Hello,

We are a small firm that builds laboratory rigs to order, usually one at a time for a university control course. Several courses now want a quadcopter in a three-axis gimbal test stand. The craft cannot fly off, but it can roll, pitch and yaw, so students can try an untuned controller without a crash. We expect to sell ten a year.

The craft is part of the order: 450 mm between opposite motors, 11.1 V. It must take our stocked spares: 2212 outrunners (28 mm body, M3 holes 16 and 19 mm apart), 9.4 x 5 inch propellers and XT90 plugs. The four rotors lift 24 N together and turn at up to 7,500 rpm. A hover takes 180 W, and a charge must last nine minutes.

All three axes must turn without end, moved by the rotors alone. Gravity acting on the gimbal may use up at most a third of the craft's roll or pitch torque. With the motors off, the craft should come to rest upright. Its centre may stray at most 20 mm from where the axes meet. A 50 N push by hand on the craft must leave nothing bent. The motors must stop from the transmitter and on loss of signal, and one hand must be able to cut all power at the craft.

The stand gets 1.2 x 1.2 m of floor and 1.2 m of height, indoors, behind the laboratory's own screen. Two people carry it, so 40 kg at most. We want a closed, light floor under the craft, to catch dropped screws and give cameras a plain background, and a point on the frame for a tether that takes 50 N.

Please aim for 4,000 euros a stand, craft included. Our workshop and its usual suppliers cover welding, printing, casting, turning, sheet metal, circuit boards, moulding, milling, bonding, joinery and painting.

Regards

The designer's answer:

**What four rotors can move**

Each rotor gives 6 N. On a 450 mm diagonal it sits 159 mm from the roll and pitch axes, so two rotors on one side give 2 x 6 x 0.159 = 1.9 N m. Gravity may use a third of that, 0.63 N m. In yaw only propeller drag acts, about 2 x 0.095 = 0.19 N m. Everything that turns must therefore be light and run freely.

The hand load is the worst structural case. Craft and beam weigh about 1.75 kg, or 17 N, so a 50 N push makes 67 N. Full thrust upside down makes only 41 N.

**Three axes around the blade circle**

A ball joint under the craft would be cheapest, but it meets a stop long before a flip. Nested pivots have no stop. The frame carries yaw, an outer ring carries pitch, and a middle ring carries roll. All three axes meet at one point.

The blade tips sweep a 689 mm circle. The middle ring is 880 mm across outside and 800 mm inside, which leaves about 54 mm beyond the blades when they roll through its plane. The outer ring runs from 890 to 970 mm, inside a 1,000 mm frame opening.

A third ring could carry roll. At the same 45 mm ring spacing it would either come within about 9 mm of the blades or push the frame to 1,170 mm, and yaw would have to turn its mass too. A flat beam across the middle ring does the job instead.

A yaw pivot at the bottom only would leave the top open. A 50 N push at the centre would then put 50 x 0.459 = 23 N m on one short bearing pair, or 1.2 kN on each bearing. A second pivot above turns that into 25 N at each end, so the frame is closed over the top.

**Rings light enough to follow**

Each ring is four sandwich arcs, 40 mm wide and 11.2 mm thick: three 0.61 mm aluminium skins on two 4.5 mm rigid foam cores. The arcs weigh about 6.6 kg/m². Aluminium plate of the same bending stiffness would be 7.5 mm thick and weigh 20 kg/m². Woven carbon skins of 0.8 mm would be as stiff and lighter still, but laying up carbon is not among the workshop's processes.

Skins are laser cut and cores routed. Turned sleeves stand in the bolt holes, so that the M4 bolts clamp metal and not foam.

**Pivots in the plane of the ring**

A block standing on top of an arc would put the pivot load 48 mm out of the ring's plane and twist it. A hat-shaped bracket sinks the block between two arcs, so its axis lies in their mid-plane.

The bracket then carries the ring's whole bending moment. Each roll pivot takes half of 67 N plus about 6 N of its own weight, say 40 N. The moment at the bracket is 40 x 0.413 / 2 = 8.3 N m. Across a row of bolt holes, 27 mm of 3.42 mm sheet has a section modulus of 53 mm³, so the stress is at most about 160 MPa. Stainless 304 yields at about 205 MPa; 2.5 mm sheet would reach 295 MPa.

On the middle ring all four brackets hang the same way. That costs pitch torque, but it brings the craft to rest upright.

**One block for eight stations**

Bought 30 mm shaft supports have no grooves for retaining rings and no dowels to set the axis. We mill our own: one aluminium block, 80 a year, serves all eight stations and spreads its programming and fixtures. Six hold two 6200 bearings each, and two clamp the heads of the pitch stubs.

The bearings sit 19.5 mm apart. The greatest tilting moment is estimated at 4.5 N m, still to be tested; it puts 4.5 / 0.0195 = 230 N on each, about a tenth of the static rating. Their seals do not touch the inner ring, which saves drag in yaw.

The yaw and pitch stubs are turned from aluminium 7075 and the roll pins from stainless steel, all with 10 mm journals.

**A beam that hangs and trims**

The beam is 726 mm long and 5.9 mm thick, two skins on one core, with an open centre for the craft's hub. It hangs under two aluminium angles, which bolt to phenolic hangers on the roll pins. Craft and beam balance about 9 mm below the roll axis. Slots in the hangers move the beam and craft up to 2 mm down or up. The hangers themselves stay put, so the balance point ends an estimated 11 to 7 mm below the axis.

**Nine minutes on the craft's own battery**

A cable to the craft would wind up or need slip rings at three pivots, so the battery rides along and no wire crosses a pivot. Nine minutes at 180 W is 27 Wh. A 2.2 Ah pack holds 24 Wh; the chosen 3.3 Ah pack holds 37 Wh.

The lower hub plate is a circuit board whose copper feeds the four speed controllers. Main leads are AWG10 with a 40 A fuse in the positive one, for 36 A at the motors' rated torque. The compass sits under the free end of this plate, away from those leads.

Forty arms a year do not pay for a mould, so they are printed in PA12 with brass inserts. Motors, propellers, speed controllers, radios and battery are bought.

**A frame two people can carry**

The frame uses 14.3 m of profile. Steel tube of 40 x 40 x 2 mm would weigh 34 kg before anything hangs in it. Slotted 40 mm aluminium extrusion weighs about 21 kg and needs only sawing, drilling, counterboring and tapping. M8 screws and bought corner brackets join it. A white 4 mm plywood deck covers the base, and a printed eye with a snap hook sits on one post.

**Built from the inside out**

1. Cure the arcs and beam between flat plates, which close on the sleeves.
2. Bolt each ring together flat, with a ground bar through opposite bores.
3. Screw the craft to the beam, hang the beam in the middle ring, and the middle ring in the outer.
4. Lower the gimbal onto the bottom yaw stub and close the frame over it.
5. Fit the propellers and the battery, and plug it in last.

A pitch bearing pair comes out after its end screw and clamp screws are released and the stub is drawn inward. For a roll pair, both roll pins are drawn and the beam is lifted out first. For the yaw bearings the top of the frame must come off.

**Verdicts**

- Craft, 450 mm, 11.1 V, stocked spares: met, with 2 x 225 mm between opposite motors, a 3S pack, M3 holes 16 and 19 mm apart for the 2212 motors, 9.4 x 5 inch propellers and an XT90 plug.
- 24 N and 7,500 rpm: to be tested with the stocked motors and propellers, and with the battery current limited to 40 A.
- Nine minutes at 180 W: met on capacity, using 74% of the pack.
- Endless turning: met as drawn, with about 4.6 mm at the tightest place between the rings. To be tested under load, because the rings flex. At 90° of pitch the roll and yaw axes line up, so the craft loses one of its three rotations there; the buyer has still to say whether a course needs all three at that attitude.
- Gravity's share: pitch about 0.5 N m, or 26%; roll 1.75 x 9.81 x 0.009 = 0.15 N m, or 8%. Trimmed 2 mm down they reach 28% and 10%, against a third allowed. Met by estimate.
- At rest upright: met at the drawn trim, with the balance point 9 mm below the roll axis. Trimmed 10 mm up, only about 1 mm would be left; the slots end at 2 mm up, where it is 9 - 2 = 7 mm: to be tested.
- Centre within 20 mm: estimated 15 mm at the drawn trim, upside down at full thrust; to be tested. Trimmed 10 mm up it would be about 25 mm, so the hangers' slots end at 2 mm up, which gives 15 + 2 = 17 mm.
- 50 N push: the middle ring's brackets hold by calculation; the whole load path is to be tested.
- Stops: the transmitter's kill switch and the signal-loss cut-off are set in the controller, to be tested. The XT90 plug under the hub cuts the motors and the controller, but the 0.1 W cell monitor stays live on the battery's balance lead: missed for that monitor. The monitor needs a balance socket fixed beside the XT90 socket, and the two plugs a common grip, so that one pull parts both. The socket's place has to be worked out, because damper screws take the room beside the XT90 socket, and so has a grip that draws both plugs straight. Pulling the plug with one hand while the craft swings freely is to be tested.
- Size: met, 1,080 mm each way of the 1,200 mm allowed.
- Mass: met, 30 to 34 kg by estimate, against 40 kg.
- Light floor: met, the white deck covers the whole base, with a gap of only 1.5 mm round the yaw stub. Tether point: the eye itself carries 50 N by calculation, at 50 / (2 x 4.5 x 10) = 0.6 MPa where PA12 yields at about 45 MPa; a sideways pull on its narrow foot is to be tested.
- Ten a year at 4,000 euros: not costed; parts and working hours have to be priced before release. Aluminium skins, the common block, printed arms and sawn extrusion serve it.

Trade-offs remain. Yaw is slow: a quarter turn takes an estimated 5 seconds, because drag alone turns both rings. The rings add inertia, so gains found here will need retuning in free flight. There is no counterweight in pitch and no stop button on the frame. If the transmitter's stop fails, a hand must reach in under turning blades. A post therefore needs a stop button with its own radio link to a switch behind the XT90 socket, which opens when the link drops; the switch adds weight to the craft, and the row of units under the hub has no room for it yet. Its size, its place and the craft's new balance have to be worked out; until then a second stop from outside the blades is missed. All four motors at their peak draw 48 A, above the 40 A fuse and the plug's 45 A, so such peaks may last only seconds. The fuse could carry them for minutes, so the controller is set to limit the battery current to 40 A, still above the 36 A of rated torque. The assembled frame will not pass a 900 mm door. That stays open until the buyer has been asked how wide the doors on its way are.

Not yet in the model that follows: the frame's stop button and the single pull for both plugs. No stand is released without them.

design.py (build123d, millimetres) builds the pieces and their assembly, and ends with product, the parts list, where each made piece names the folder of its shop programs. Its other words: bodies: what moves as one, the first standing still; joins: how the copies of a body hold; joints: a tree, each at 0 in the pose drawn; holds_by: the pair that keeps a setting, or hand, or load; order: each copy with the way it comes from, and how far; show: about six seconds of the product at work; carries: the load of its use; yearly: how many are made in a year; spec: the ratings, loads, sizes and flows of such a product; drives: what moves each axis; harnesses: wires and cables with their ends, holds and runs, cut to length. Part 1 of 2:

FILE: design.py
"""A 450 mm quadcopter in a free three-axis gimbal: yaw in the frame, pitch in the outer ring, roll in the middle ring."""

import math

from build123d import *


UP = (Align.CENTER, Align.CENTER, Align.MIN)
DOWN = (Align.CENTER, Align.CENTER, Align.MAX)
SIDES = (1, -1)
CLEAR = {2.5: 3.0, 3: 3.4, 4: 4.5, 5: 5.5, 6: 6.6, 8: 9.0}  # clearance holes
LEAD_IN, WASHER_M4_T = 0.5, 0.8

YAW, PITCH, ROLL = 27, 2, 0
PROP_ANGLES = (9, -68, -30, 3)

# Frame of 40 x 40 extrusion, slot 8
PROFILE, PROFILE_R = 40, 3
SLOT, SLOT_LIP, SLOT_ROOM = 8.2, 2.5, 20
PROFILE_CORE, PROFILE_BORE, PROFILE_WEB, PROFILE_VOID = 14, 6.8, 1.8, 6.4
OPENING = 1000
POST_AT = (OPENING + PROFILE) / 2
HALF_HEIGHT = OPENING / 2  # from the gimbal's centre to each cross rail
TOP_RAIL_L = OPENING + 2 * PROFILE
END_THREAD, FRAME_COUNTERBORE = 22, 14
DECK, DECK_PLAY = TOP_RAIL_L, 0.5
DECK_T, DECK_HOLE, DECK_PITCH = 4, 40, 300  # a cover on the base's rails
GUSSET, GUSSET_W, GUSSET_T, GUSSET_HOLE = 38, 28, 5, 22
EYE_Z, EYE_L, EYE_T, EYE_OUT, EYE_R, EYE_HOLE, EYE_FOOT, EYE_SCREWS = PROFILE + 774, 64, 10, 22, 11, 13, 6, 46
HOOK_WIRE, HOOK_TOP, HOOK_BOTTOM, HOOK_SPAN = 5, 9, 11, 38
HOOK_LEAN = math.degrees(math.asin((HOOK_BOTTOM - HOOK_TOP) / HOOK_SPAN))

# Pivot block, with the outside of an SK30 shaft support, and its pair of 6200 bearings
BLOCK_W, BLOCK_L, BLOCK_H, BLOCK_FOOT, BLOCK_NECK, BLOCK_AXIS, BLOCK_BOLTS = 84, 28, 70, 12, 44, 42, 64
BLOCK_SLIT, CLAMP_Z = 1.6, 21.5
CLAMP_COUNTERBORE, CLAMP_SUNK = 10.5, 6.5
POCKET_L, POCKET_W, POCKET_DEPTH, POCKET_R = 34, 20, 22, 5  # takes weight from under the axis
DOWEL_D, DOWEL_L, DOWEL_SUNK, DOWELS = 4, 10, 7, 44
DOWEL_DRILL, DOWEL_DRILLED, DOWEL_SLIP, DOWEL_SLOT = 3.8, 8.5, 4.03, 5
BEARING_BORE, BEARING_D, BEARING_W, BEARING_RACE = 10, 30, 9, 16.4
RING_GROOVE_D, RING_GROOVE_W, RING_T = 31.4, 1.3, 1.2  # DIN 472 for a bore of 30
RING_GROOVES = BLOCK_L - 2 * (BEARING_W + RING_T) + RING_GROOVE_W  # from middle to middle
PAIR_PLAY = 0.5  # with the clamp open a pair slides so far between its retaining rings
JOURNAL_D, JOURNAL_SHORT = BEARING_BORE - 0.01, 1  # g6; the journal ends inside its last bearing, so the end washer clamps the stack
JOURNAL_L = BLOCK_L + PAIR_PLAY - JOURNAL_SHORT
STUB_HEAD_D, STUB_HEAD_L = BEARING_D - 0.02, BLOCK_L - BEARING_W - RING_T  # it stops on the outer retaining ring
STUB_NECK_D, SHOULDER_D, SHOULDER_L, SHAFT_THREAD, SHAFT_DRILLED = 20, 15.5, 3, 12, 16
END_WASHER_D, END_WASHER_T, END_WASHER_LAND = 20, 2.5, 1

# Sandwich of skins on rigid foam, with its lines of epoxy
SKIN, CORE, BOND = 0.61, 4.5, 0.1
LAYER = SKIN + CORE + 2 * BOND
ARC_T, BEAM_T = SKIN + 2 * LAYER, SKIN + LAYER
SLEEVE_D, SLEEVE_BORE, SLEEVE_HOLE, SLEEVE_LEAD = 6.35, 4.3, 6.6, 0.3
SCORE_D, SCORE_ANGLE, SCORE_PITCH = 1.5, 4, 30  # the cuts of the scored foam run right across it; only their ends are made

# Rings: four arcs each, joined by hat brackets
ARC_W, ARC_END = 40, 56.5
MIDDLE_R, OUTER_R = 440, 485  # outside
MIDDLE_AT, OUTER_AT = 413, 459  # the middle of the hats and blocks
HAT_T, HAT_BEND_R = 3.42, 4.5
HAT_W, HAT_L, HAT_INSIDE, HAT_CORNER = 36, 184, 96, 2
HAT_BOLTS, HAT_BOLTS_AT = 20, 75.5
HAT_HOLES = [(s * HAT_BOLTS_AT + i * HAT_BOLTS / 2, j * HAT_BOLTS / 2) for s in SIDES for i in SIDES for j in SIDES]
PITCH_SHOULDER = OUTER_AT - MIDDLE_AT - PAIR_PLAY

# Yaw stubs, which stand on the cross rails
YAW_BASE_D, PILOT_D, PILOT_L, YAW_THREAD, YAW_DRILLED = 37, FRAME_COUNTERBORE - 0.1, SLOT_LIP, 18, 22
YAW_SHOULDER = HALF_HEIGHT - OUTER_AT - BLOCK_L / 2

# Beam, angles and hangers
BEAM_L, BEAM_W, BEAM_TOP = 726, 100, -30
BEAM_SHOULDER, BEAM_APEX, BEAM_SHOULDER_R, BEAM_APEX_R = 138, 157, 25, 45
BEAM_HOLE_X, BEAM_HOLE_Y, BEAM_HOLE_APEX, BEAM_HOLE_R = 89, 45, 115, 25
BEAM_SLOT_L, BEAM_SLOT_W, BEAM_SLOT_R, BEAM_SLOT_AT = 194, 50, 10, 228
HANGER_AT, HANGER_T, HANGER_R, HANGER_W, HANGER_DROP = 368, 5, 20, 80, 66
HANGER_SHOULDER, DOUBLER_DROP = 27, 31
TRIM_DOWN, TRIM_UP = 2, 2  # slots in the hangers set the craft's height
ANGLE_LEG, ANGLE_T, ANGLE_BEND_R = 38, 1.9, 2
ANGLE_HOLES = [(x, y) for x in (-11, -30) for y in (-30, -10, 10, 30)]  # from the angle's back
ANGLE_BOLTS = [ANGLE_HOLES[k] for k in (0, 2, 5, 7)]  # every other hole is used
HANGER_BOLTS_Y, HANGER_BOLTS_Z, HANGER_BOLTS_PITCH = 30, BEAM_TOP - 22, 11
HANGER_BOLTS = [(i * HANGER_BOLTS_Y, HANGER_BOLTS_Z + j * HANGER_BOLTS_PITCH / 2) for i in SIDES for j in SIDES]
PIN_HEAD_D, PIN_HEAD_T = 22, 2
PIN_L = MIDDLE_AT + BLOCK_L / 2 - HANGER_AT - JOURNAL_SHORT
SPACER_D, SPACER_BORE = 17, 10.1
ROLL_SPACER_L = PIN_L - JOURNAL_L - 3 * HANGER_T
SPIGOT_HOLE, SPIGOT_D, SPIGOT_L = 13, 12.85, 3 * HANGER_T - 1
BEARING_SPACER_L = BLOCK_L + PAIR_PLAY - 2 * BEARING_W
COLLAR_D, COLLAR_Z, COLLAR_T = BEARING_D - 0.6, 2.5, 2

# Arm: x from the craft's centre, z from the arm's top
MOTOR_AT = 225
ARM_ANGLES = (45, 135, 225, 315)  # red, white, white, red
ARM_DEPTH, ARM_LEG, ARM_LEG_GAP, ARM_EDGE_R = 14, 36, 18, 0.8
PAD_R, PAD_DROP, PAD_T, PAD_VENT, PAD_VENT_AT = 20.5, 7.5, 4, 5.5, 15.5
ARM_PLAN = [(31, 8), (34, 13.5), (54, 17), (68, 17), (76, 15), (165, 11.5), (MOTOR_AT - 3, 20.2)]
ARM_SIDE = [(30, 0), (168, 0), (205, -PAD_DROP), (248, -PAD_DROP), (248, -PAD_DROP - PAD_T), (170, -PAD_DROP - PAD_T), (122, -ARM_DEPTH), (68, -ARM_DEPTH), (68, -ARM_LEG), (60, -ARM_LEG), (56, -22), (50, -7), (30, -7)]
TRUSS_FROM, TRUSS_TO, TRUSS_BAY, TRUSS_BAYS, TRUSS_RAIL, TRUSS_RIB = 68, 201, 19, 7, 2.4, 1.8
FOOT_T = 5
FOOT = [(202, -10), (241, -10), (221, -57), (207, -57)]
FOOT_WINDOWS = ([(208, -15), (232, -15), (227, -28), (209, -28)], [(209.5, -33), (225, -33), (217.5, -52), (211, -52)])
TOP_SCREWS = [(x, s * y) for x, y in ((36, 9.5), (54, 13)) for s in SIDES]
LEG_SCREWS = [(64, s * 13) for s in SIDES]
ROOT_SLOT_AT, ROOT_SLOT_L, ROOT_SLOT_W = 46, 18, 9
CRAFT_SCREWS, CRAFT_SPACER_L = [(116, s * 10) for s in SIDES], 18
CRAFT_SPACER_D, CRAFT_FLANGE_D, CRAFT_FLANGE_T, CRAFT_WASHER_T = 6.5, 12, 1.5, 0.8
MOTOR_SCREWS = [(16 / 2, 45), (19 / 2, 135), (16 / 2, 225), (19 / 2, 315)]  # radius and angle: the 16 and 19 mm M3 motor pattern
ARM_TOP = BEAM_TOP + CRAFT_SPACER_L + ARM_DEPTH

# Hub
BOARD = 1.6
TOP_CORNER, TOP_WAIST = (55.5, 29.5), 50
BOTTOM_QUARTER = [(60, 39), (39, 60), (26, 66), (26, 85), (21, 90)]
FLOOR_Z = ARM_TOP - ARM_LEG  # the bottom plate's upper face
ESC_PADS_AT, BATTERY_PADS_AT, PAD_PITCH = 41, -35, 11
FC, FC_HOLES, DAMPER_D, DAMPER_H = 50, 42, 8, 10
FC_SCREWS = [(i * FC_HOLES / 2, j * FC_HOLES / 2) for i in SIDES for j in SIDES]
ESC_L, ESC_W, ESC_H, ESC_AT, ESC_SLEEVE = 35, 25, 8, 94, 0.5
TIES_AT, TIE_W, TIE_T = (83, 107), 3, 1
BATTERY_L, BATTERY_W, BATTERY_H = 136, 44, 18  # it slides under its strap to trim the balance in pitch
BATTERY_PAD = (54, 40, 8)
BATTERY_Z = ARM_TOP + BOARD + BATTERY_PAD[2]
TABS_AT, TABS_L, WRAP = 50, 12, 0.5
XT90_W, XT90_T, XT90_L, XT90_IN, XT90_SHROUD, XT90_GRIP = 21, 10, 20, 10, 1, 0.02  # XT90 plug and socket
STRAP_W, STRAP_T = 20, 1.2
RECEIVER, RADIO, RADIOS_AT = (28, 38, 14), (26, 36, 10), 70
POWER_MODULE, FUSE_HOLDER, ALARM, ALARM_AT = (28, 23, 12), (24, 12, 26), (34, 22, 10), (0, 66)
COMPASS, COMPASS_AT = (20, 16, 8), (0, -80)  # under the plate's free end, far from the main leads and the buzzer
SOCKET_MOUTH, FUSE_AT, MODULE_AT = 40, -3, -36  # in a row under the bottom plate
POWER_TIES, TIE_SLOT = (30, -26), (5, 2)
RECEIVER_MOUTH, RADIO_MOUTH = (0, RECEIVER[1] / 2, 10), (0, -RADIO[1] / 2, 6)
POWER_MOUTH, ALARM_MOUTH = (-6, -POWER_MODULE[1] / 2, 6), (ALARM[0] / 2, 2, 5)
COMPASS_MOUTH = (COMPASS[0] / 2, 0, 4)

# 2212 outrunner and 9450 propeller: z from the motor's foot
MOTOR_D, BASE_H, RING_Z, BELL_Z, MOTOR_H = 28, 5, 6.8, 19.5, 25.5
STATOR_D, STATOR_H, STATOR_Z, STATOR_BORE, TEETH = 22, 12, 7, 10.6, 12
RING_BORE, MAGNET_T, MAGNET_W, POLES = 26, 1.6, 4.2, 14
MOTOR_SHAFT, MOTOR_BEARING_D, MOTOR_BEARING_W, MOTOR_BEARINGS_Z = 4, 9, 4, (1.5, 15.5)
CLIP_Z, CLIP_T, CLIP_GROOVE = 0.85, 0.6, 3.2
PROP_Z, PROP_THREAD = 26.5, 9
PROP_PITCH, HUB_D, HUB_TOP_D, HUB_H, CAP_H = 127, 16, 12.5, 13, 4
BLADE = [(5, 9, 4.5), (14, 14, 3.6), (26, 25, 3), (40, 30, 2.6), (60, 25.5, 2.1), (85, 18.5, 1.6), (108, 13, 1.2), (116, 10.5, 1), (119.5, 5, 0.7)]  # radius, chord, thickness
BLADE_STEEPEST = 24

# Wiring: a motor's current at its rated 0.1 N m, and the free length of each run
MOTOR_AMPS, SUPPLY_AMPS = 10, 9  # in its phases, and from the battery at 90% duty
RELIEF_AT, FEED_Z = 59, -BOARD - 5.3  # a bead of silicone adhesive holds the plate's feed under its end bar
SIGNAL_TURN = [(56, 7, -32), (70, 7, -31), (70, 19, -29), (56, 19, -27), (54, 9, -23), (60, 3, -18)]  # a signal lead's spare length is wound round a leg
AERIAL_WAY, AERIAL_TIP = [(1, -29, -5), (12, -34, -16)], (53, -40, -18)  # from its radio, down through the beam's window and clear of the skins
# The battery's leads and the plate's feed are too short to lie on the edge of the beam's window
WIRE_LENGTHS = {"Battery lead": 92, "Fuse lead": 9, "Fuse link": 7, "Return lead": 40, "Plate feed": 100, "Controller supply": 90, "Receiver lead": 24, "Telemetry lead": 26, "Compass lead": 135, "Balance lead": 135, "Aerial": 74, "Drive supply": 40, "Drive signal": 122, "Motor phases": 92}


def turned(x, y, angle):
    """The point (x, y) turned about the origin."""
    c, s = math.cos(math.radians(angle)), math.sin(math.radians(angle))
    return x * c - y * s, x * s + y * c


BEAM_BOLTS = [(s * (HANGER_AT + x), y) for s in SIDES for x, y in ANGLE_BOLTS]
BEAM_CRAFT_HOLES = [turned(x, y, a) for a in ARM_ANGLES for x, y in CRAFT_SCREWS]
POSTS = [(i * POST_AT, j * POST_AT) for i in SIDES for j in SIDES]
DECK_SCREWS = [(k * DECK_PITCH / 2, 0) for k in (-3, -1, 1, 3)]
DOWEL_HOLES = [(s * DOWELS / 2, 0) for s in SIDES]
MOTOR_HOLES = [turned(r, 0, a) for r, a in MOTOR_SCREWS]


# ---------------------------------------------------------------- frame


def profile_section():
    face, core, web = PROFILE / 2, PROFILE_CORE / 2, PROFILE_WEB / math.sqrt(2)
    half = [(core, core - web), (SLOT_ROOM / 2 + web, SLOT_ROOM / 2), (face - SLOT_LIP, SLOT_ROOM / 2), (face - SLOT_LIP, SLOT / 2), (face + 1, SLOT / 2)]
    with BuildSketch() as section:
        RectangleRounded(PROFILE, PROFILE, PROFILE_R)
        with PolarLocations(0, 4):
            Polygon(*[(x, -y) for x, y in half], *half[::-1], align=None, mode=Mode.SUBTRACT)
        apart = PROFILE - 2 * PROFILE_WEB - PROFILE_VOID
        with GridLocations(apart, apart, 2, 2):
            RectangleRounded(PROFILE_VOID, PROFILE_VOID, PROFILE_R - PROFILE_WEB, mode=Mode.SUBTRACT)
        Circle(PROFILE_BORE / 2, mode=Mode.SUBTRACT)
    return section.sketch


def extrusion(length, tapped, cross_holes=()):
    """A frame member along z about its middle: M8 in both ends, counterbored holes from its +x face."""
    section = profile_section()
    with BuildPart() as member:
        extrude(section, length / 2, both=True)
        if tapped:
            with Locations(Pos(0, 0, length / 2), Rot(180, 0, 0) * Pos(0, 0, length / 2)):
                Cylinder(8 / 2, END_THREAD, align=DOWN, mode=Mode.SUBTRACT)
        for z in cross_holes:
            with Locations(Pos(PROFILE / 2, 0, z) * Rot(0, 90, 0)):
                CounterBoreHole(CLEAR[8] / 2, FRAME_COUNTERBORE / 2, (PROFILE - PROFILE_CORE) / 2, PROFILE)
    return member.part


def make_strut():
    """A post. An M8 screw at 18 N m draws each end onto a rail, and keeps that joint shut up to 90 N m."""
    return extrusion(OPENING, tapped=True)


def make_cross_rail():
    """Carries a yaw stub, whose pilot sits in the lips of its slot."""
    member = extrusion(OPENING, tapped=True, cross_holes=(0,))
    with BuildPart() as rail:
        add(member)
        with Locations(Pos(-PROFILE / 2, 0, 0) * Z_TO_X):
            Hole(FRAME_COUNTERBORE / 2, PILOT_L)
    return rail.part


def make_top_rail():
    return extrusion(TOP_RAIL_L, tapped=False, cross_holes=(-POST_AT, POST_AT))


def make_side_rail():
    return extrusion(OPENING, tapped=False, cross_holes=(0,))


def make_deck():
    with BuildPart() as deck:
        with BuildSketch():
            Rectangle(DECK, DECK)
            with GridLocations(DECK, DECK, 2, 2):
                RectangleRounded(2 * (PROFILE + DECK_PLAY), 2 * (PROFILE + DECK_PLAY), PROFILE_R + DECK_PLAY, mode=Mode.SUBTRACT)
        extrude(amount=DECK_T)
        Hole(DECK_HOLE / 2)
        with Locations(*DECK_SCREWS):
            Hole(CLEAR[4] / 2)
    return deck.part


def make_retaining_ring():
    with BuildPart() as ring:
        with BuildSketch():
            Circle(RING_GROOVE_D / 2)
            with Locations((0.6, 0)):
                Circle(RING_GROOVE_D / 2 - 2.4, mode=Mode.SUBTRACT)
            with PolarLocations(12.8, 2, -22, 88):
                Circle(2.2)
                Circle(1, mode=Mode.SUBTRACT)
            Rectangle(RING_GROOVE_D, 6, align=(Align.MIN, Align.CENTER), mode=Mode.SUBTRACT)
        extrude(amount=RING_T)
    return ring.part


def make_tether_eye():
    """Stands on a post along z; the snap hook hangs in it."""
    with BuildPart() as eye:
        with BuildSketch(Plane.XZ):
            with BuildLine():
                crown = CenterArc((0, EYE_OUT), EYE_R, 45, 90)
                Polyline(crown @ 1, (-EYE_L / 2, EYE_FOOT), (-EYE_L / 2, 0), (EYE_L / 2, 0), (EYE_L / 2, EYE_FOOT), crown @ 0)
            make_face()
            with Locations((0, EYE_OUT)):
                Circle(EYE_HOLE / 2, mode=Mode.SUBTRACT)
        extrude(amount=EYE_T / 2, both=True)
        with Locations((0, 0, EYE_OUT)), GridLocations(EYE_SCREWS, 0, 2, 1):
            CounterBoreHole(CLEAR[4] / 2, 7.6 / 2, EYE_OUT - EYE_FOOT)
    return eye.part


def hook_wire(gate):
    """The pear-shaped loop of the snap hook: its bow, or the gate that closes it."""
    with BuildPart() as wire:
        with BuildLine() as loop:
            top = CenterArc((0, 0), HOOK_TOP, HOOK_LEAN, 180 - 2 * HOOK_LEAN)
            bottom = CenterArc((0, -HOOK_SPAN), HOOK_BOTTOM, 180 - HOOK_LEAN, 180 + 2 * HOOK_LEAN)
            Line(top @ 1, bottom @ 0)
        path = Edge.make_line(bottom @ 1, top @ 0) if gate else loop.wire()
        with BuildSketch(Plane(path @ 0, z_dir=path % 0)):
            Circle(HOOK_WIRE / 2)
        sweep(path=path)
    return wire.part


def make_snap_hook():
    return hook_wire(gate=False)


def make_snap_hook_gate():
    return hook_wire(gate=True)


def make_corner_bracket():
    with BuildPart() as bracket:
        with BuildSketch(Plane.XZ):
            Polygon((0, 0), (GUSSET, 0), (GUSSET, GUSSET_T), (GUSSET_T, GUSSET), (0, GUSSET), align=None)
        extrude(amount=GUSSET_W / 2, both=True)
        with Locations((GUSSET_T, 0, GUSSET_T)):
            Box(GUSSET, GUSSET_W - GUSSET_T, GUSSET, align=(Align.MIN, Align.CENTER, Align.MIN), mode=Mode.SUBTRACT)
        with Locations(*GUSSET_FACES):
            Hole(CLEAR[8] / 2, GUSSET_T)
    return bracket.part


def make_slot_nut(thread):
    """Hangs under the lips of a slot 8, which runs along x."""
    with BuildPart() as nut:
        Box(18, 15, 6, align=DOWN)
        Hole(thread / 2)
    return nut.part


# ---------------------------------------------------------------- rings and pivots


def arc_holes(hat_at):
    end = [(x, hat_at + y) for x, y in HAT_HOLES if x > 0]
    return end + [(y, x) for x, y in end]


def arc_scores(radius):
    """A quarter pitch off the arc's middle, so that a core which is turned over breaks joint with the other."""
    return [turned(r, 0, 45 + (k + 0.25) * SCORE_ANGLE) for r in (radius, radius - ARC_W) for k in range(-8, 8)]


def arc_layer(radius, hat_at, thickness, scores=()):
    with BuildPart() as layer:
        with BuildSketch():
            Circle(radius)
            Circle(radius - ARC_W, mode=Mode.SUBTRACT)
            with Locations((ARC_END, ARC_END)):
                Rectangle(radius, radius, align=Align.MIN, mode=Mode.INTERSECT)
            with Locations(*arc_holes(hat_at)):
                Circle(SLEEVE_HOLE / 2, mode=Mode.SUBTRACT)
        extrude(amount=thickness)
        if scores:
            with Locations(*scores):
                Hole(SCORE_D / 2)
    return layer.part


def make_outer_arc_skin():
    return arc_layer(OUTER_R, OUTER_AT, SKIN)


def make_outer_arc_core():
    return arc_layer(OUTER_R, OUTER_AT, CORE, arc_scores(OUTER_R))


def make_middle_arc_skin():
    return arc_layer(MIDDLE_R, MIDDLE_AT, SKIN)


def make_middle_arc_core():
    return arc_layer(MIDDLE_R, MIDDLE_AT, CORE, arc_scores(MIDDLE_R))


def bush(outside, bore, length):
    with BuildPart() as tube:
        Cylinder(outside / 2, length, align=UP)
        Hole(bore / 2)
    return tube.part


def stepped_bush(outline, bore):
    """outline: radius and height, from one end to the other."""
    with BuildPart() as body:
        with BuildSketch(Plane.XZ):
            Polygon((bore / 2, outline[0][1]), *outline, (bore / 2, outline[-1][1]), align=None)
        revolve(axis=Axis.Z)
    return body.part


def sleeve_outline(length):
    return [(SLEEVE_D / 2, 0), (SLEEVE_D / 2, length - SLEEVE_LEAD), (SLEEVE_D / 2 - SLEEVE_LEAD, length)]


def make_arc_sleeve():  # registers the layers as they are bonded, and keeps a bolt from crushing the foam
    return stepped_bush(sleeve_outline(ARC_T), SLEEVE_BORE)


def make_hat_bracket():
    """The pivot's axis is y; the block stands in the crown and the arcs lie under the brims."""
    wall, floor, brim = HAT_INSIDE / 2, -BLOCK_AXIS, ARC_T / 2
    half = [(wall + HAT_T, floor - HAT_T), (wall + HAT_T, brim), (HAT_L / 2, brim), (HAT_L / 2, brim + HAT_T), (wall, brim + HAT_T), (wall, floor)]
    with BuildPart() as hat:
        with BuildSketch(Plane.XZ) as section:
            Polygon(*half, *[(-x, z) for x, z in half[::-1]], align=None)
            for corners, radius in (((half[1], half[5]), HAT_BEND_R), ((half[0], half[4]), HAT_BEND_R + HAT_T)):
                fillet([v for v in section.vertices() if any(math.dist((abs(v.X), v.Y), c) < 0.01 for c in corners)], radius)
        extrude(amount=HAT_W / 2, both=True)
        ends = hat.edges().filter_by(Axis.Z).group_by(Axis.X)
        fillet(ends[0] + ends[-1], HAT_CORNER)
        with Locations(*HAT_HOLES):
            Hole(CLEAR[4] / 2)
        with GridLocations(BLOCK_BOLTS, 0, 2, 1):
            Hole(CLEAR[8] / 2)
        with Locations(DOWEL_HOLES[0]):  # a hole and a slot take the block's dowels
            Hole(DOWEL_SLIP / 2)
        with BuildSketch(Plane.XY.offset(floor)), Locations(DOWEL_HOLES[1]):
            SlotOverall(DOWEL_SLOT, DOWEL_SLIP)
        extrude(amount=-HAT_T, mode=Mode.SUBTRACT)
    return hat.part


def make_pivot_block():
    """The bore lies along y; an M6 screw across the slit takes up the play of two bearings or a stub's head (1.5 N m), which stop on retaining rings."""
    with BuildPart() as block:
        with BuildSketch(Plane.XZ):
            with Locations((0, -BLOCK_AXIS)):
                Rectangle(BLOCK_W, BLOCK_FOOT, align=(Align.CENTER, Align.MIN))
                Rectangle(BLOCK_NECK, BLOCK_H, align=(Align.CENTER, Align.MIN))
            Circle(BEARING_D / 2, mode=Mode.SUBTRACT)  # H7 seat of a 6200 bearing
        extrude(amount=BLOCK_L / 2, both=True)
        chamfer(block.edges().filter_by(GeomType.CIRCLE), LEAD_IN)
        with GridLocations(0, RING_GROOVES, 1, 2):
            Cylinder(RING_GROOVE_D / 2, RING_GROOVE_W, rotation=(90, 0, 0), mode=Mode.SUBTRACT)
        Box(BLOCK_SLIT, BLOCK_L, BLOCK_H, align=UP, mode=Mode.SUBTRACT)
        with BuildSketch(Plane.XY.offset(-BLOCK_AXIS)):
            RectangleRounded(POCKET_L, POCKET_W, POCKET_R)
        extrude(amount=POCKET_DEPTH, mode=Mode.SUBTRACT)
        with Locations((0, 0, -BLOCK_AXIS)), Locations(*DOWEL_HOLES):
            Hole(DOWEL_D / 2, DOWEL_SUNK)  # H7, for ISO 2338 m6 dowels
            Hole(DOWEL_DRILL / 2, DOWEL_DRILLED)
        with GridLocations(BLOCK_BOLTS, 0, 2, 1):
            Hole(CLEAR[8] / 2)
        with Locations(Pos(BLOCK_NECK / 2, 0, CLAMP_Z) * Rot(0, 90, 0)):
            CounterBoreHole(CLEAR[6] / 2, CLAMP_COUNTERBORE / 2, CLAMP_SUNK, BLOCK_NECK / 2)
            Hole(6 / 2)
    return block.part


def journal_outline(neck, shoulder):
    """Radius and height, from the end of a stub's neck to the end of its journal."""
    journal, step, end = JOURNAL_D / 2, shoulder - SHOULDER_L, shoulder + JOURNAL_L
    return [(neck, step - LEAD_IN), (neck - LEAD_IN, step), (SHOULDER_D / 2, step), (SHOULDER_D / 2, shoulder), (journal, shoulder), (journal, end - LEAD_IN), (journal - LEAD_IN, end)]


def pitch_stub_outline():
    """From the head's face, which is flush with its block."""
    head, neck = STUB_HEAD_D / 2, STUB_NECK_D / 2
    return [(head - LEAD_IN, 0), (head, LEAD_IN), (head, STUB_HEAD_L - LEAD_IN), (head - LEAD_IN, STUB_HEAD_L), (neck, STUB_HEAD_L), *journal_outline(neck, PITCH_SHOULDER)]


def yaw_stub_outline():
    """From the pilot; the base bears on z = 0."""
    pilot, base = PILOT_D / 2, YAW_BASE_D / 2
    return [(pilot - LEAD_IN, -PILOT_L), (pilot, LEAD_IN - PILOT_L), (pilot, 0), (base, 0), *journal_outline(base, YAW_SHOULDER)]


def pin_outline():
    """Radius and height; the head bears on z = 0."""
    head, journal = PIN_HEAD_D / 2, JOURNAL_D / 2
    return [(head - LEAD_IN, -PIN_HEAD_T), (head, LEAD_IN - PIN_HEAD_T), (head, 0), (journal, 0), (journal, PIN_L - LEAD_IN), (journal - LEAD_IN, PIN_L)]


def shaft(outline):
    start, end = outline[0][1], outline[-1][1]
    with BuildPart() as body:
        with BuildSketch(Plane.XZ):
            Polygon((0, start), *outline, (0, end), align=None)
        revolve(axis=Axis.Z)
        with Locations((0, 0, end)):
            Hole(5 / 2, SHAFT_THREAD)
            Hole(4.2 / 2, SHAFT_DRILLED)
    return body.part


def make_yaw_stub():
    blank = shaft(yaw_stub_outline())
    with BuildPart() as stub:
        add(blank)
        with Locations((0, 0, -PILOT_L)):
            Hole(8 / 2, YAW_THREAD)
            Hole(6.8 / 2, YAW_DRILLED)
    return stub.part


def make_pitch_stub():
    return shaft(pitch_stub_outline())


def make_roll_pin():
    return shaft(pin_outline())


def make_bearing_retainer():
    """Its land bears on the inner ring only."""
    with BuildPart() as washer:
        Cylinder(SHOULDER_D / 2, END_WASHER_LAND, align=UP)
        with Locations((0, 0, END_WASHER_LAND)):
            Cylinder(END_WASHER_D / 2, END_WASHER_T - END_WASHER_LAND, align=UP)
        Hole(CLEAR[5] / 2)
    return washer.part


def roll_spacer_outline():
    """From the cone that leads it onto the bearing, to the spigot; its shoulder bears on z = 0."""
    body, land, spigot = SPACER_D / 2, SHOULDER_D / 2, SPIGOT_D / 2
    return [(land, -ROLL_SPACER_L), (body, body - land - ROLL_SPACER_L), (body, 0), (spigot, 0), (spigot, SPIGOT_L - LEAD_IN), (spigot - LEAD_IN, SPIGOT_L)]


def make_roll_spacer():
    """Its spigot is bonded through the hanger's three plies, and is the pin's seat in them."""
    return stepped_bush(roll_spacer_outline(), SPACER_BORE)


def bearing_spacer_outline():
    body, collar = SHOULDER_D / 2, COLLAR_D / 2
    return [(body, 0), (body, COLLAR_Z), (collar, COLLAR_Z), (collar, COLLAR_Z + COLLAR_T), (body, COLLAR_Z + COLLAR_T), (body, BEARING_SPACER_L)]


def make_bearing_spacer():  # its collar keeps it in line with the bearings until the journal is in
    return stepped_bush(bearing_spacer_outline(), SPACER_BORE)


# ---------------------------------------------------------------- beam


def beam_scores():
    places = range(3 * SCORE_PITCH // 2, BEAM_SLOT_AT + BEAM_SLOT_L // 2, SCORE_PITCH)
    edge = [(x, max(BEAM_W / 2, BEAM_APEX - (BEAM_APEX - BEAM_W / 2) * x / BEAM_SHOULDER)) for x in places if abs(x - BEAM_SHOULDER) > BEAM_SHOULDER_R]
    slot = [(x, BEAM_SLOT_W / 2) for x in places if abs(x - BEAM_SLOT_AT) < BEAM_SLOT_L / 2 - BEAM_SLOT_R]
    return [(i * x, j * y) for i in SIDES for j in SIDES for x, y in edge + slot]


def beam_layer(thickness, scores=()):
    half = [(BEAM_L / 2, BEAM_W / 2), (BEAM_SHOULDER, BEAM_W / 2), (0, BEAM_APEX), (-BEAM_SHOULDER, BEAM_W / 2), (-BEAM_L / 2, BEAM_W / 2)]
    hole = [(BEAM_HOLE_X, BEAM_HOLE_Y), (0, BEAM_HOLE_APEX), (-BEAM_HOLE_X, BEAM_HOLE_Y)]
    with BuildPart() as layer:
        with BuildSketch() as outline:
            Polygon(*half, *[(-x, -y) for x, y in half], align=None)
            for x, radius in ((0, BEAM_APEX_R), (BEAM_SHOULDER, BEAM_SHOULDER_R)):
                fillet([v for v in outline.vertices() if abs(abs(v.X) - x) < 0.01], radius)
        extrude(amount=thickness)
        with BuildSketch() as windows:
            Polygon(*hole, *[(-x, -y) for x, y in hole], align=None)
            fillet(windows.vertices(), BEAM_HOLE_R)
            with GridLocations(2 * BEAM_SLOT_AT, 0, 2, 1):
                RectangleRounded(BEAM_SLOT_L, BEAM_SLOT_W, BEAM_SLOT_R)
        extrude(amount=thickness, mode=Mode.SUBTRACT)
        with Locations(*BEAM_BOLTS, *BEAM_CRAFT_HOLES):
            Hole(SLEEVE_HOLE / 2)
        if scores:
            with Locations(*scores):
                Hole(SCORE_D / 2)
    return layer.part


def make_beam_skin():
    return beam_layer(SKIN)


def make_beam_core():
    return beam_layer(CORE, beam_scores())


def make_beam_sleeve():
    return stepped_bush(sleeve_outline(BEAM_T), SLEEVE_BORE)


def make_beam_angle():
    """Its back is x = 0 and the roll axis z = 0; the beam hangs under its level leg."""
    top = BEAM_TOP + ANGLE_T
    with BuildPart() as angle:
        with BuildSketch(Plane.XZ) as section:
            Polygon((0, top), (-ANGLE_LEG, top), (-ANGLE_LEG, BEAM_TOP), (-ANGLE_T, BEAM_TOP), (-ANGLE_T, -HANGER_DROP), (0, -HANGER_DROP), align=None)
            fillet(section.vertices().sort_by_distance((0, top, 0))[0], ANGLE_BEND_R + ANGLE_T)
            fillet(section.vertices().sort_by_distance((-ANGLE_T, BEAM_TOP, 0))[0], ANGLE_BEND_R)
        extrude(amount=HANGER_W / 2, both=True)
        fillet(angle.edges().filter_by(Axis.Z).group_by(Axis.X)[0] + angle.edges().filter_by(Axis.X).group_by(Axis.Z)[0], HAT_CORNER)
        with Locations(*ANGLE_HOLES):
            Hole(CLEAR[4] / 2)
        with Locations(Plane.YZ), Locations(*HANGER_BOLTS):
            Hole(CLEAR[4] / 2)
    return angle.part


def hanger_plate(bottom, slotted):
    """A round-topped plate about the roll pin, down to y = bottom."""
    shoulder = (HANGER_W / 2, -HANGER_SHOULDER)
    tangent = math.degrees(math.atan2(shoulder[1], shoulder[0]) + math.acos(HANGER_R / math.hypot(*shoulder)))
    with BuildPart() as plate:
        with BuildSketch() as outline:
            with BuildLine():
                crown = CenterArc((0, 0), HANGER_R, tangent, 180 - 2 * tangent)
                Polyline(crown @ 1, (-HANGER_W / 2, shoulder[1]), (-HANGER_W / 2, bottom), (HANGER_W / 2, bottom), shoulder, crown @ 0)
            make_face()
            fillet(outline.vertices().group_by(Axis.Y)[0], HAT_CORNER)
        extrude(amount=HANGER_T)
        Hole(SPIGOT_HOLE / 2)
        if slotted:
            with BuildSketch(), Locations((0, HANGER_BOLTS_Z + (TRIM_UP - TRIM_DOWN) / 2)), GridLocations(2 * HANGER_BOLTS_Y, 0, 2, 1):
                SlotCenterToCenter(HANGER_BOLTS_PITCH + TRIM_DOWN + TRIM_UP, CLEAR[4], rotation=90)
            extrude(amount=HANGER_T, mode=Mode.SUBTRACT)
    return plate.part


def make_hanger():
    return hanger_plate(-HANGER_DROP, slotted=True)


def make_hanger_doubler():
    return hanger_plate(-DOUBLER_DROP, slotted=False)


def craft_spacer_outline():
    body, flange = CRAFT_SPACER_D / 2, CRAFT_FLANGE_D / 2
    return [(flange, 0), (flange, CRAFT_FLANGE_T), (body, CRAFT_FLANGE_T), (body, CRAFT_SPACER_L)]


def make_craft_spacer():  # its flange and a large washer grip the beam by its skins
    return stepped_bush(craft_spacer_outline(), CLEAR[3])


# ---------------------------------------------------------------- airframe


def arm_half_width(x):
    (x0, y0), (x1, y1) = next(pair for pair in zip(ARM_PLAN, ARM_PLAN[1:]) if pair[1][0] >= x)
    return y0 + (y1 - y0) * (x - x0) / (x1 - x0)


def arm_plan():
    with BuildSketch() as plan:
        with BuildLine():
            edge = Polyline(*ARM_PLAN[::-1], *[(x, -y) for x, y in ARM_PLAN])
            TangentArc(edge @ 1, edge @ 0, tangent=edge % 1)
        make_face()
        for corner, radius in enumerate((5, 5, 20, 10, 20, 150)):
            fillet([v for v in plan.vertices() if abs(v.X - ARM_PLAN[corner][0]) < 0.01], radius)
    return plan.sketch


def truss_windows():
    """The openings between rails, spine and crossed ribs; the last bay is open for the motor's leads."""
    crossings = [TRUSS_FROM + k * TRUSS_BAY for k in range(TRUSS_BAYS)]
    (_, root), (waist_at, waist) = ARM_PLAN[4:6]
    edge = [(TRUSS_FROM, root - TRUSS_RAIL), (waist_at, waist - TRUSS_RAIL), (TRUSS_TO, waist - TRUSS_RAIL)]  # the rails widen where they get shallow
    with BuildSketch() as windows:
        Polygon(*[(x, -y) for x, y in edge], *edge[::-1], align=None)
        Rectangle(crossings[-1], TRUSS_RIB, align=(Align.MIN, Align.CENTER), mode=Mode.SUBTRACT)
        for x in crossings:
            across = 2 * arm_half_width(x) - TRUSS_RAIL
            with Locations((x, 0)):
                for side in SIDES:
                    Rectangle(math.hypot(TRUSS_BAY, across), TRUSS_RIB, rotation=side * math.degrees(math.atan2(across, TRUSS_BAY)), mode=Mode.SUBTRACT)
        with Locations(*CRAFT_SCREWS):
            Circle(4, mode=Mode.SUBTRACT)
    return windows.sketch


def make_arm():
    plan, windows = arm_plan(), truss_windows()
    with BuildPart() as arm:
        with BuildSketch(Plane.XZ) as side:
            Polygon(*ARM_SIDE[::-1], align=None)
            for corner, radius in ((1, 90), (2, 20), (5, 100), (7, 6), (10, 30), (11, 5)):
                fillet(side.vertices().sort_by_distance((*ARM_SIDE[corner], 0))[0], radius)
        extrude(amount=PAD_R + 1, both=True)
        extrude(plan, ARM_LEG + 1, both=True, mode=Mode.INTERSECT)
        fillet(arm.faces().filter_by(Plane.XY).sort_by_distance((MOTOR_AT, 0, 0))[0].edges().sort_by(Axis.X)[-1], ARM_EDGE_R)
        extrude(windows, ARM_DEPTH + 1, both=True, mode=Mode.SUBTRACT)
        with BuildSketch(Plane.YZ):  # the arch between the root's legs
            with Locations((0, -ARM_DEPTH)):
                RectangleRounded(ARM_LEG_GAP, ARM_LEG, 3, align=(Align.CENTER, Align.MAX))
        extrude(amount=ESC_AT, mode=Mode.SUBTRACT)
        with BuildSketch(Plane.XZ) as foot:
            Polygon(*FOOT[::-1], align=None)
            fillet(foot.vertices().group_by(Axis.Y)[0], 5)
        extrude(amount=FOOT_T / 2, both=True)
        with BuildSketch(Plane.XZ) as lightening:
            for window in FOOT_WINDOWS:
                Polygon(*window[::-1], align=None)
            fillet(lightening.vertices(), 2)
        extrude(amount=FOOT_T, both=True, mode=Mode.SUBTRACT)
        with BuildSketch():
            with Locations((ROOT_SLOT_AT, 0)):
                SlotOverall(ROOT_SLOT_L, ROOT_SLOT_W)
        extrude(amount=-ARM_LEG, mode=Mode.SUBTRACT)
        with Locations((MOTOR_AT, 0, -PAD_DROP)):
            Hole(8 / 2, 1.5)  # room for the shaft's end
            with Locations(*MOTOR_HOLES):
                Hole(CLEAR[3] / 2, PAD_T)
            with GridLocations(0, 2 * PAD_VENT_AT, 1, 2):
                Hole(PAD_VENT / 2, PAD_T)
        with Locations(*TOP_SCREWS, *[(x, y, -ARM_LEG) for x, y in LEG_SCREWS]):
            Hole(3.5 / 2, 5.5)  # M2.5 heat-set inserts
        with Locations(*[(x, y, -ARM_DEPTH) for x, y in CRAFT_SCREWS]):
            Hole(4 / 2, 7.5)  # M3 heat-set inserts
    return arm.part


def make_top_plate():
    x, y = TOP_CORNER
    with BuildPart() as plate:
        with BuildSketch() as outline:
            with BuildLine():
                for a in (0, 90, 180, 270):
                    ThreePointArc(turned(x, -y, a), turned(TOP_WAIST, 0, a), turned(x, y, a))
                    Line(turned(x, y, a), turned(y, x, a))
            make_face()
            fillet(outline.vertices(), 2)
            Circle(11, mode=Mode.SUBTRACT)
            with PolarLocations(BATTERY_W / 2 + 3, 4):  # the strap passes through two of these
                SlotOverall(34, 7, rotation=90, mode=Mode.SUBTRACT)
            with PolarLocations(TOP_WAIST - 9, 4):
                SlotOverall(30, 5, rotation=90, mode=Mode.SUBTRACT)
            with PolarLocations(ROOT_SLOT_AT, 4, ARM_ANGLES[0]):
                SlotOverall(ROOT_SLOT_L, ROOT_SLOT_W, mode=Mode.SUBTRACT)
        extrude(amount=BOARD)
        with Locations(*[turned(*hole, a) for a in ARM_ANGLES for hole in TOP_SCREWS]):
            Hole(CLEAR[2.5] / 2)
    return plate.part


def make_bottom_plate():
    """The airframe's lower plate, whose copper carries the battery's current to the four speed controllers."""
    half = BOTTOM_QUARTER + [(-x, y) for x, y in BOTTOM_QUARTER[::-1]]
    with BuildPart() as plate:
        with BuildSketch() as outline:
            Polygon(*half, *[(-x, -y) for x, y in half], align=None)
            fillet(outline.vertices(), 3)
            with PolarLocations(48, 4):
                RectangleRounded(10, 26, 2, mode=Mode.SUBTRACT)
            with PolarLocations(56, 4, ARM_ANGLES[0]):
                RectangleRounded(12, 10, 1.5, mode=Mode.SUBTRACT)
            with GridLocations(36, 144, 2, 2):
                SlotOverall(24, 3, rotation=90, mode=Mode.SUBTRACT)
            SlotOverall(32, 3, rotation=90, mode=Mode.SUBTRACT)
            with GridLocations(14, 0, 2, 1):
                SlotOverall(22, 3, rotation=90, mode=Mode.SUBTRACT)
            with Locations(*[(x, s * (POWER_MODULE[1] + TIE_SLOT[1]) / 2) for x in POWER_TIES for s in SIDES]):
                SlotOverall(*TIE_SLOT, mode=Mode.SUBTRACT)
        extrude(amount=BOARD)
        with Locations(*[turned(*hole, a) for a in ARM_ANGLES for hole in LEG_SCREWS]):
            Hole(CLEAR[2.5] / 2)
        with Locations(*FC_SCREWS):
            Hole(3.2 / 2)
    return plate.part


def make_flight_controller():
    with BuildPart() as board:
        with BuildSketch():
            RectangleRounded(FC, FC, (FC - FC_HOLES) / 2)
        extrude(amount=BOARD)
        with Locations(*FC_SCREWS):
            Hole(3.2 / 2)
    return board.part


def make_battery_pad():  # lifts the pack over the screw heads
    with BuildPart() as pad:
        with BuildSketch():
            RectangleRounded(*BATTERY_PAD[:2], 4)
        extrude(amount=BATTERY_PAD[2])
    return pad.part


# ---------------------------------------------------------------- motor and propeller


def make_motor_base():
    with BuildPart() as base:
        Cone(MOTOR_D / 2 - 2, MOTOR_D / 2, BASE_H, align=UP)
        with PolarLocations(MOTOR_D / 2 - 2, 3, -90, 270):  # vents; the leads leave on the fourth side
            Box(10, 5, BASE_H - 1.2, align=UP, mode=Mode.SUBTRACT)
        with PolarLocations(9.5, 3, -90, 270):
            Hole(4 / 2)
        Cylinder(STATOR_BORE / 2, BELL_Z, align=UP)
        Hole(7.6 / 2)
        Hole(MOTOR_BEARING_D / 2, MOTOR_BEARINGS_Z[0] + MOTOR_BEARING_W)
        with Locations((0, 0, BELL_Z)):
            Hole(MOTOR_BEARING_D / 2, MOTOR_BEARING_W)
        with Locations(*MOTOR_HOLES):
            Hole(3 / 2)
    return base.part


def make_motor_stator():
    with BuildPart() as stator:
        with BuildSketch():
            Circle(STATOR_D / 2)
            Circle(STATOR_D / 2 - 0.7, mode=Mode.SUBTRACT)
            with PolarLocations(STATOR_D / 2, TEETH, 180 / TEETH):
                Rectangle(3, 1.4, mode=Mode.SUBTRACT)
            with PolarLocations(8.2, TEETH):
                Rectangle(5, 1.5)
            Circle(STATOR_BORE / 2 + 1.2)
            Circle(STATOR_BORE / 2, mode=Mode.SUBTRACT)
        extrude(amount=STATOR_H)
    return stator.part


def make_motor_winding():
    """A coil round each tooth, and the links between them."""
    with BuildPart() as winding:
        with BuildSketch(*[Plane(Rot(0, 0, k * 360 / TEETH) * Plane.YZ.offset(6.8).location) for k in range(TEETH)]):
            RectangleRounded(3.5, STATOR_H + 3, 1.5)
            Rectangle(1.5, STATOR_H, mode=Mode.SUBTRACT)
        extrude(amount=3.2)
        with BuildSketch(Plane.XY.offset(-STATOR_H / 2 - 0.8)):
            Circle(8.4)
            Circle(7.2, mode=Mode.SUBTRACT)
        extrude(amount=-1)
    return winding.part


def make_motor_magnets():
    """Fourteen poles in their bed of adhesive."""
    with BuildPart() as magnets:
        with BuildSketch():
            Circle(RING_BORE / 2)
            Circle(RING_BORE / 2 - 0.3, mode=Mode.SUBTRACT)
            with PolarLocations(RING_BORE / 2 - MAGNET_T, POLES):
                Rectangle(MAGNET_T - 0.25, MAGNET_W, align=(Align.MIN, Align.CENTER))
        extrude(amount=STATOR_H)
    return magnets.part


def make_motor_bell():
    rim, height = MOTOR_D / 2, MOTOR_H - BELL_Z
    with BuildPart() as bell:
        with BuildSketch(Plane.XZ):
            Polygon((MOTOR_SHAFT / 2, 0.05), (2.8, 0.05), (4.5, 3.5), (rim - 3, 3.5), (RING_BORE / 2, 2), (RING_BORE / 2, 0), (rim, 0), (rim, height - 2.5), (rim - 3, height), (MOTOR_SHAFT / 2, height), align=None)
        revolve(axis=Axis.Z)
        with PolarLocations(10, 6):
            Hole(5 / 2)
    return bell.part


def make_motor_shaft():
    with BuildPart() as spindle:
        with Locations((0, 0, MOTOR_H)):
            Cylinder((MOTOR_SHAFT - 0.04) / 2, MOTOR_H, align=DOWN)
            Cylinder(MOTOR_SHAFT / 2, MOTOR_H - BELL_Z - 0.1, align=DOWN)
            Cylinder(10 / 2, PROP_Z - MOTOR_H, align=UP)
        with Locations((0, 0, PROP_Z)):
            Cylinder(6 / 2, PROP_THREAD, align=UP)
        with BuildSketch(Plane.XY.offset(CLIP_Z)):
            Circle(MOTOR_SHAFT)
            Circle(CLIP_GROOVE / 2, mode=Mode.SUBTRACT)
        extrude(amount=CLIP_T, mode=Mode.SUBTRACT)
    return spindle.part


def make_propeller(hand):
    """hand is 1 if it turns anticlockwise seen from above, -1 if clockwise."""
    with BuildPart() as blade:
        for radius, chord, thick in BLADE:
            twist = min(BLADE_STEEPEST, math.degrees(math.atan(PROP_PITCH / (2 * math.pi * radius))))
            foil = [(-0.58 * chord, 0.15), (-0.2 * chord, 0.55 * thick), (0.2 * chord, 0.65 * thick), (0.42 * chord, 0), (0.2 * chord, -0.35 * thick), (-0.2 * chord, -0.2 * thick), (-0.58 * chord, -0.15)]
            points = [(hand * y, z + 5.5) for y, z in (turned(*p, twist) for p in foil)]
            with BuildSketch(Plane.YZ.offset(radius)):
                with BuildLine():
                    add(Edge.make_spline([Vector(p) for p in points], parameters=list(range(len(points)))))
                    Line(points[-1], points[0])
                make_face()
        loft()
    with BuildPart() as propeller:
        Cone(HUB_D / 2, HUB_TOP_D / 2, HUB_H, align=UP, rotation=(0, 0, 90))
        with PolarLocations(0, 2):
            add(blade.part)
        Hole(6 / 2, PROP_THREAD + 1.5)
    return propeller.part


def make_propeller_cap():
    with BuildPart() as cap:
        Cone(HUB_TOP_D / 2, HUB_TOP_D / 2 - 0.6, CAP_H, align=UP)
        fillet(cap.edges().sort_by(Axis.Z)[-1], CAP_H - 0.5)
    return cap.part


# ---------------------------------------------------------------- bought electrics


def make_speed_controller():
    """Board, six transistors under their heat plate, controller chip and capacitor."""
    width, top = ESC_W - 2 * ESC_SLEEVE, ESC_H / 2 - ESC_SLEEVE
    with BuildPart() as esc:
        Box(ESC_L, width, BOARD)
        with Locations((4, 0, 0)):
            with GridLocations(9, 7, 2, 3):
                Box(6, 5, top, align=DOWN)
            with Locations((0, 0, -top)):
                Box(22, width - 3, 1.5, align=UP)
            Box(7, 7, top, align=UP)
        with Locations((6 - ESC_L / 2, 0, 0)):
            Cylinder(top - 0.3, 14, rotation=(90, 0, 0))
    return esc.part


def make_speed_controller_sleeve():
    with BuildPart() as sleeve:
        with BuildSketch(Plane.YZ):
            RectangleRounded(ESC_W, ESC_H, 2)
            RectangleRounded(ESC_W - 2 * ESC_SLEEVE, ESC_H - 2 * ESC_SLEEVE, 2 - ESC_SLEEVE, mode=Mode.SUBTRACT)
        extrude(amount=ESC_L / 2 - 1, both=True)
    return sleeve.part


def make_cable_tie(at):
    """Drawn tight round the arm and the speed controller."""
    half = arm_half_width(at - TIE_W / 2)
    side = [(ESC_W / 2, -ARM_DEPTH - ESC_H), (half, -ARM_DEPTH), (half, 0)]
    loop = side + [(-y, z) for y, z in side[::-1]]
    with BuildPart() as tie:
        with BuildSketch(Plane.YZ):
            Polygon(*loop, align=None)
            offset(amount=TIE_T)
            Polygon(*loop, align=None, mode=Mode.SUBTRACT)
        extrude(amount=TIE_W / 2, both=True)
        with Locations((0, half + 2.2, -4)):
            Box(4.6, 3.6, 4.6)
    return tie.part


def make_power_tie():
    """Through the bottom plate, whose upper face is z = 0, and round the socket or the power module."""
    width, height = POWER_MODULE[1], POWER_MODULE[2] + BOARD
    with BuildPart() as tie:
        with BuildSketch(Plane.YZ), Locations((0, -height / 2)):
            RectangleRounded(width + 2 * TIE_T, height + 2 * TIE_T, TIE_T)
            Rectangle(width, height, mode=Mode.SUBTRACT)
        extrude(amount=TIE_W / 2, both=True)
        with Locations((0, 0, -height)):
            Box(4.6, 4.6, 3.6, align=DOWN)
    return tie.part


def make_battery_tabs():
    """The insulated ends of the three cells, where their tabs are joined."""
    with BuildPart() as tabs:
        with BuildSketch(Plane.YZ.offset(TABS_AT)), Locations((0, BATTERY_H / 2)):
            Rectangle(BATTERY_W - 3, BATTERY_H)
            with GridLocations(0, BATTERY_H / 3, 1, 3):
                RectangleRounded(BATTERY_W, BATTERY_H / 3 - WRAP, 2)
            Rectangle(BATTERY_W, BATTERY_H - 2 * WRAP, mode=Mode.INTERSECT)
        extrude(amount=TABS_L / 2, both=True)
    return tabs.part

def make_battery():
    with BuildPart() as pack:
        with BuildSketch(Plane.YZ), Locations((0, BATTERY_H / 2)):  # three cells in their wrap
            RectangleRounded(BATTERY_W - 1, BATTERY_H, 2.5)
            with GridLocations(0, BATTERY_H / 3, 1, 3):
                RectangleRounded(BATTERY_W, BATTERY_H / 3, 2)
        extrude(amount=BATTERY_L / 2, both=True)
        with Locations((TABS_AT, 0, BATTERY_H / 2)):
            Box(TABS_L, BATTERY_W, BATTERY_H - 2 * WRAP, mode=Mode.SUBTRACT)
    return pack.part


def xt90_section(shroud):
    """Two cut corners key the plug."""
    with BuildSketch(Plane.YZ) as section:
        Rectangle(XT90_W - 2 * shroud, XT90_T - 2 * shroud)
        chamfer(section.vertices().group_by(Axis.X)[-1], 2)
    return section.sketch


def make_battery_plug():
    """On the pack's own leads; x = 0 is the socket's mouth."""
    body, nose = xt90_section(0), xt90_section(XT90_SHROUD - XT90_GRIP)
    with BuildPart() as plug:
        extrude(body, XT90_L)
        extrude(nose, -XT90_IN)
        with Locations((XT90_L / 2, 0, 0)), GridLocations(3, XT90_W, 5, 2):  # finger grips
            Box(1.5, 1.2, XT90_T, mode=Mode.SUBTRACT)
    return plug.part


def make_power_socket():
    nose = xt90_section(XT90_SHROUD)
    with BuildPart() as socket:
        Box(XT90_L, XT90_W + 2 * XT90_SHROUD, XT90_T + 2 * XT90_SHROUD, align=(Align.MAX, Align.CENTER, Align.CENTER))
        fillet(socket.edges().filter_by(Axis.X), XT90_SHROUD)
        extrude(nose, -XT90_IN, mode=Mode.SUBTRACT)
    return socket.part


def make_main_fuse():
    """An in-line holder on z = 0; its cap pulls off the blade fuse."""
    length, width, height = FUSE_HOLDER
    with BuildPart() as holder:
        Box(length, width, height / 2, align=UP)
        Box(length - 1, width - 2, height, align=UP)
        fillet(holder.edges().filter_by(Axis.Z), 2)
    return holder.part


def make_battery_strap():
    """Round the pack and through the top plate; z from the pack's underside."""
    under = BATTERY_PAD[2] + BOARD
    with BuildPart() as strap:
        with BuildSketch(Plane.YZ):
            with Locations((0, (BATTERY_H - under) / 2)):
                RectangleRounded(BATTERY_W + 2 * STRAP_T, BATTERY_H + under + 2 * STRAP_T, 0.5 + STRAP_T)
                RectangleRounded(BATTERY_W, BATTERY_H + under, 0.5, mode=Mode.SUBTRACT)
            with Locations((0, BATTERY_H + 1.5 * STRAP_T)):  # the end, turned back on itself
                SlotOverall(BATTERY_W - 2, 2 * STRAP_T)
        extrude(amount=STRAP_W / 2, both=True)
        with BuildSketch(Plane.XZ.offset(BATTERY_W / 2 + STRAP_T / 2)):  # buckle
            with Locations((0, BATTERY_H - 2)):
                RectangleRounded(STRAP_W + 6, 10, 3)
                RectangleRounded(STRAP_W + 1, 4, 1, mode=Mode.SUBTRACT)
        extrude(amount=3)
    return strap.part


def module_case(size, mouth, socket):
    """A small electronic unit on z = 0, with the room for a plug about the middle of its socket's mouth."""
    with BuildPart() as case:
        Box(*size, align=UP)
        fillet(case.edges().filter_by(Axis.Z), 1.5)
        chamfer(case.edges().group_by(Axis.Z)[-1], 0.8)
        with Locations(mouth):
            Box(*socket, mode=Mode.SUBTRACT)
    return case.part


def make_receiver():
    return module_case(RECEIVER, RECEIVER_MOUTH, (5.4, 6, 4.6))  # JST GH, 3 pins


def make_telemetry_radio():
    return module_case(RADIO, RADIO_MOUTH, (6.6, 6, 4.6))  # JST GH, 4 pins


def make_power_module():
    return module_case(POWER_MODULE, POWER_MOUTH, (6, 9.2, 4.6))  # JST GH, 6 pins


def make_low_voltage_alarm():
    return module_case(ALARM, ALARM_MOUTH, (12, 12.8, 6.2))  # JST XH, 4 pins


def make_compass():
    return module_case(COMPASS, COMPASS_MOUTH, (6, 6.6, 4.6))  # JST GH, 4 pins


def make_damper():
    with BuildPart() as damper:
        Cylinder(DAMPER_D / 2, DAMPER_H, align=UP)
        with Locations((0, 0, 0), (0, 0, DAMPER_H)):
            Hole(3 / 2, 4)
    return damper.part


# ---------------------------------------------------------------- standard parts


def cap_screw(d, length, head, key):
    with BuildPart() as screw:
        Cylinder(d / 2, length, align=DOWN)
        Cylinder(head / 2, d, align=UP)
        with BuildSketch(Plane.XY.offset(d)):
            RegularPolygon(key / 2, 6, major_radius=False)
        extrude(amount=-0.55 * d, mode=Mode.SUBTRACT)
    return screw.part


def round_head_screw(d, length, head, height, key=None):
    """A button head with a hexagon socket, or without a key a pan head with a cross recess."""
    rim = height * (0.15 if key else 0.45)
    with BuildPart() as screw:
        with BuildSketch(Plane.XZ):
            with BuildLine():
                Polyline((head / 4, height), (0, height), (0, -length), (d / 2, -length), (d / 2, 0), (head / 2, 0), (head / 2, rim))
                RadiusArc((head / 4, height), (head / 2, rim), head / 2)
            make_face()
        revolve(axis=Axis.Z)
        with BuildSketch(Plane.XY.offset(height)):
            if key:
                RegularPolygon(key / 2, 6, major_radius=False)
            else:
                Rectangle(0.9 * d, 0.2 * d)
                Rectangle(0.2 * d, 0.9 * d)
        extrude(amount=-0.6 * height, mode=Mode.SUBTRACT)
    return screw.part


def hexagon_bolt(d, length, flats, height):
    with BuildPart() as bolt:
        with BuildSketch():
            RegularPolygon(flats / 2, 6, major_radius=False)
        extrude(amount=height)
        Cylinder(d / 2, length, align=DOWN)
    return bolt.part


def hexagon_nut(d, flats, height, flange=None):
    with BuildPart() as nut:
        with BuildSketch():
            RegularPolygon(flats / 2, 6, major_radius=False)
        extrude(amount=height)
        if flange:
            Cylinder(flange / 2, d / 4, align=UP)
        Hole(d / 2)
    return nut.part


def dowel(d, length):
    with BuildPart() as pin:
        Cylinder(d / 2, length, align=UP)
        chamfer(pin.edges().filter_by(GeomType.CIRCLE), d / 10)
    return pin.part


def insert(d, length):
    with BuildPart() as brass:
        Cylinder((d + 1) / 2, length, align=DOWN)
        Hole(d / 2)
    return brass.part


# ---------------------------------------------------------------- places

OVER = Rot(180, 0, 0)
Z_TO_X, Z_TO_Y = Rot(0, 90, 0), Rot(-90, 0, 0)
CENTRE = Pos(0, 0, PROFILE + HALF_HEIGHT)
YAWED = CENTRE * Rot(0, 0, YAW)
OUTER = YAWED * Z_TO_X
MIDDLE = YAWED * Rot(0, PITCH, 0)
BEAM = MIDDLE * Rot(ROLL, 0, 0)


def up(z):
    return Pos(0, 0, z)


# Frame. A "face" has its z out of the member and its x along the slot.
# The top's rails and the base's lie alike, with z away from the posts. The base is under the deck
TOP, BASE = LEVELS = [CENTRE * side * up(HALF_HEIGHT + PROFILE / 2) for side in (Location(), OVER)]
CROSS_RAILS = [level * Rot(0, -90, 0) for level in LEVELS]
TOP_RAILS, BASE_RAILS = ([level * Pos(0, s * POST_AT) * Rot(0, -90, 0) for s in SIDES] for level in LEVELS)
SIDE_RAILS = [level * Rot(0, 0, a) * Pos(POST_AT, 0) * Z_TO_Y for level in LEVELS for a in (0, 180)]
FRAME_SCREWS = [level * place for level in LEVELS for place in [Pos(s * POST_AT, 0) * Rot(0, s * 90, 0) for s in SIDES] + [Pos(post) for post in POSTS]]
GUSSET_FACES = (Pos(GUSSET_HOLE, 0, 0), up(GUSSET_HOLE) * Z_TO_X)
POST_GUSSETS = [Plane((i * POST_AT, j * OPENING / 2, -PROFILE / 2), (0, -j, 0), (0, 0, -1)).location for i in SIDES for j in SIDES]
CORNER_GUSSETS = [Plane((i * OPENING / 2, j * OPENING / 2, 0), (0, -j, 0), (-i, 0, 0)).location for i in SIDES for j in SIDES]
CROSS_GUSSETS = [Plane((i * OPENING / 2, j * PROFILE / 2, 0), (-i, 0, 0), (0, j, 0)).location for i in SIDES for j in SIDES]
GUSSETS = [TOP * g for g in POST_GUSSETS + CROSS_GUSSETS] + [BASE * g for g in CORNER_GUSSETS + CROSS_GUSSETS]
SLOT_FACES = [g * face for g in GUSSETS for face in GUSSET_FACES]
YAW_STUBS = [level * OVER * up(PROFILE / 2) for level in (BASE, TOP)]
DECK_FACES = [Pos(x, y, PROFILE) for x, y in DECK_SCREWS]
EYE = Plane((-POST_AT, OPENING / 2, EYE_Z), (0, 0, 1), (0, -1, 0)).location
EYE_FACES = [EYE * Pos(s * EYE_SCREWS / 2, 0) for s in SIDES]
HOOK_HANG = EYE_HOLE / 2 + math.sqrt((HOOK_TOP - HOOK_WIRE / 2) ** 2 - (EYE_T / 2) ** 2)
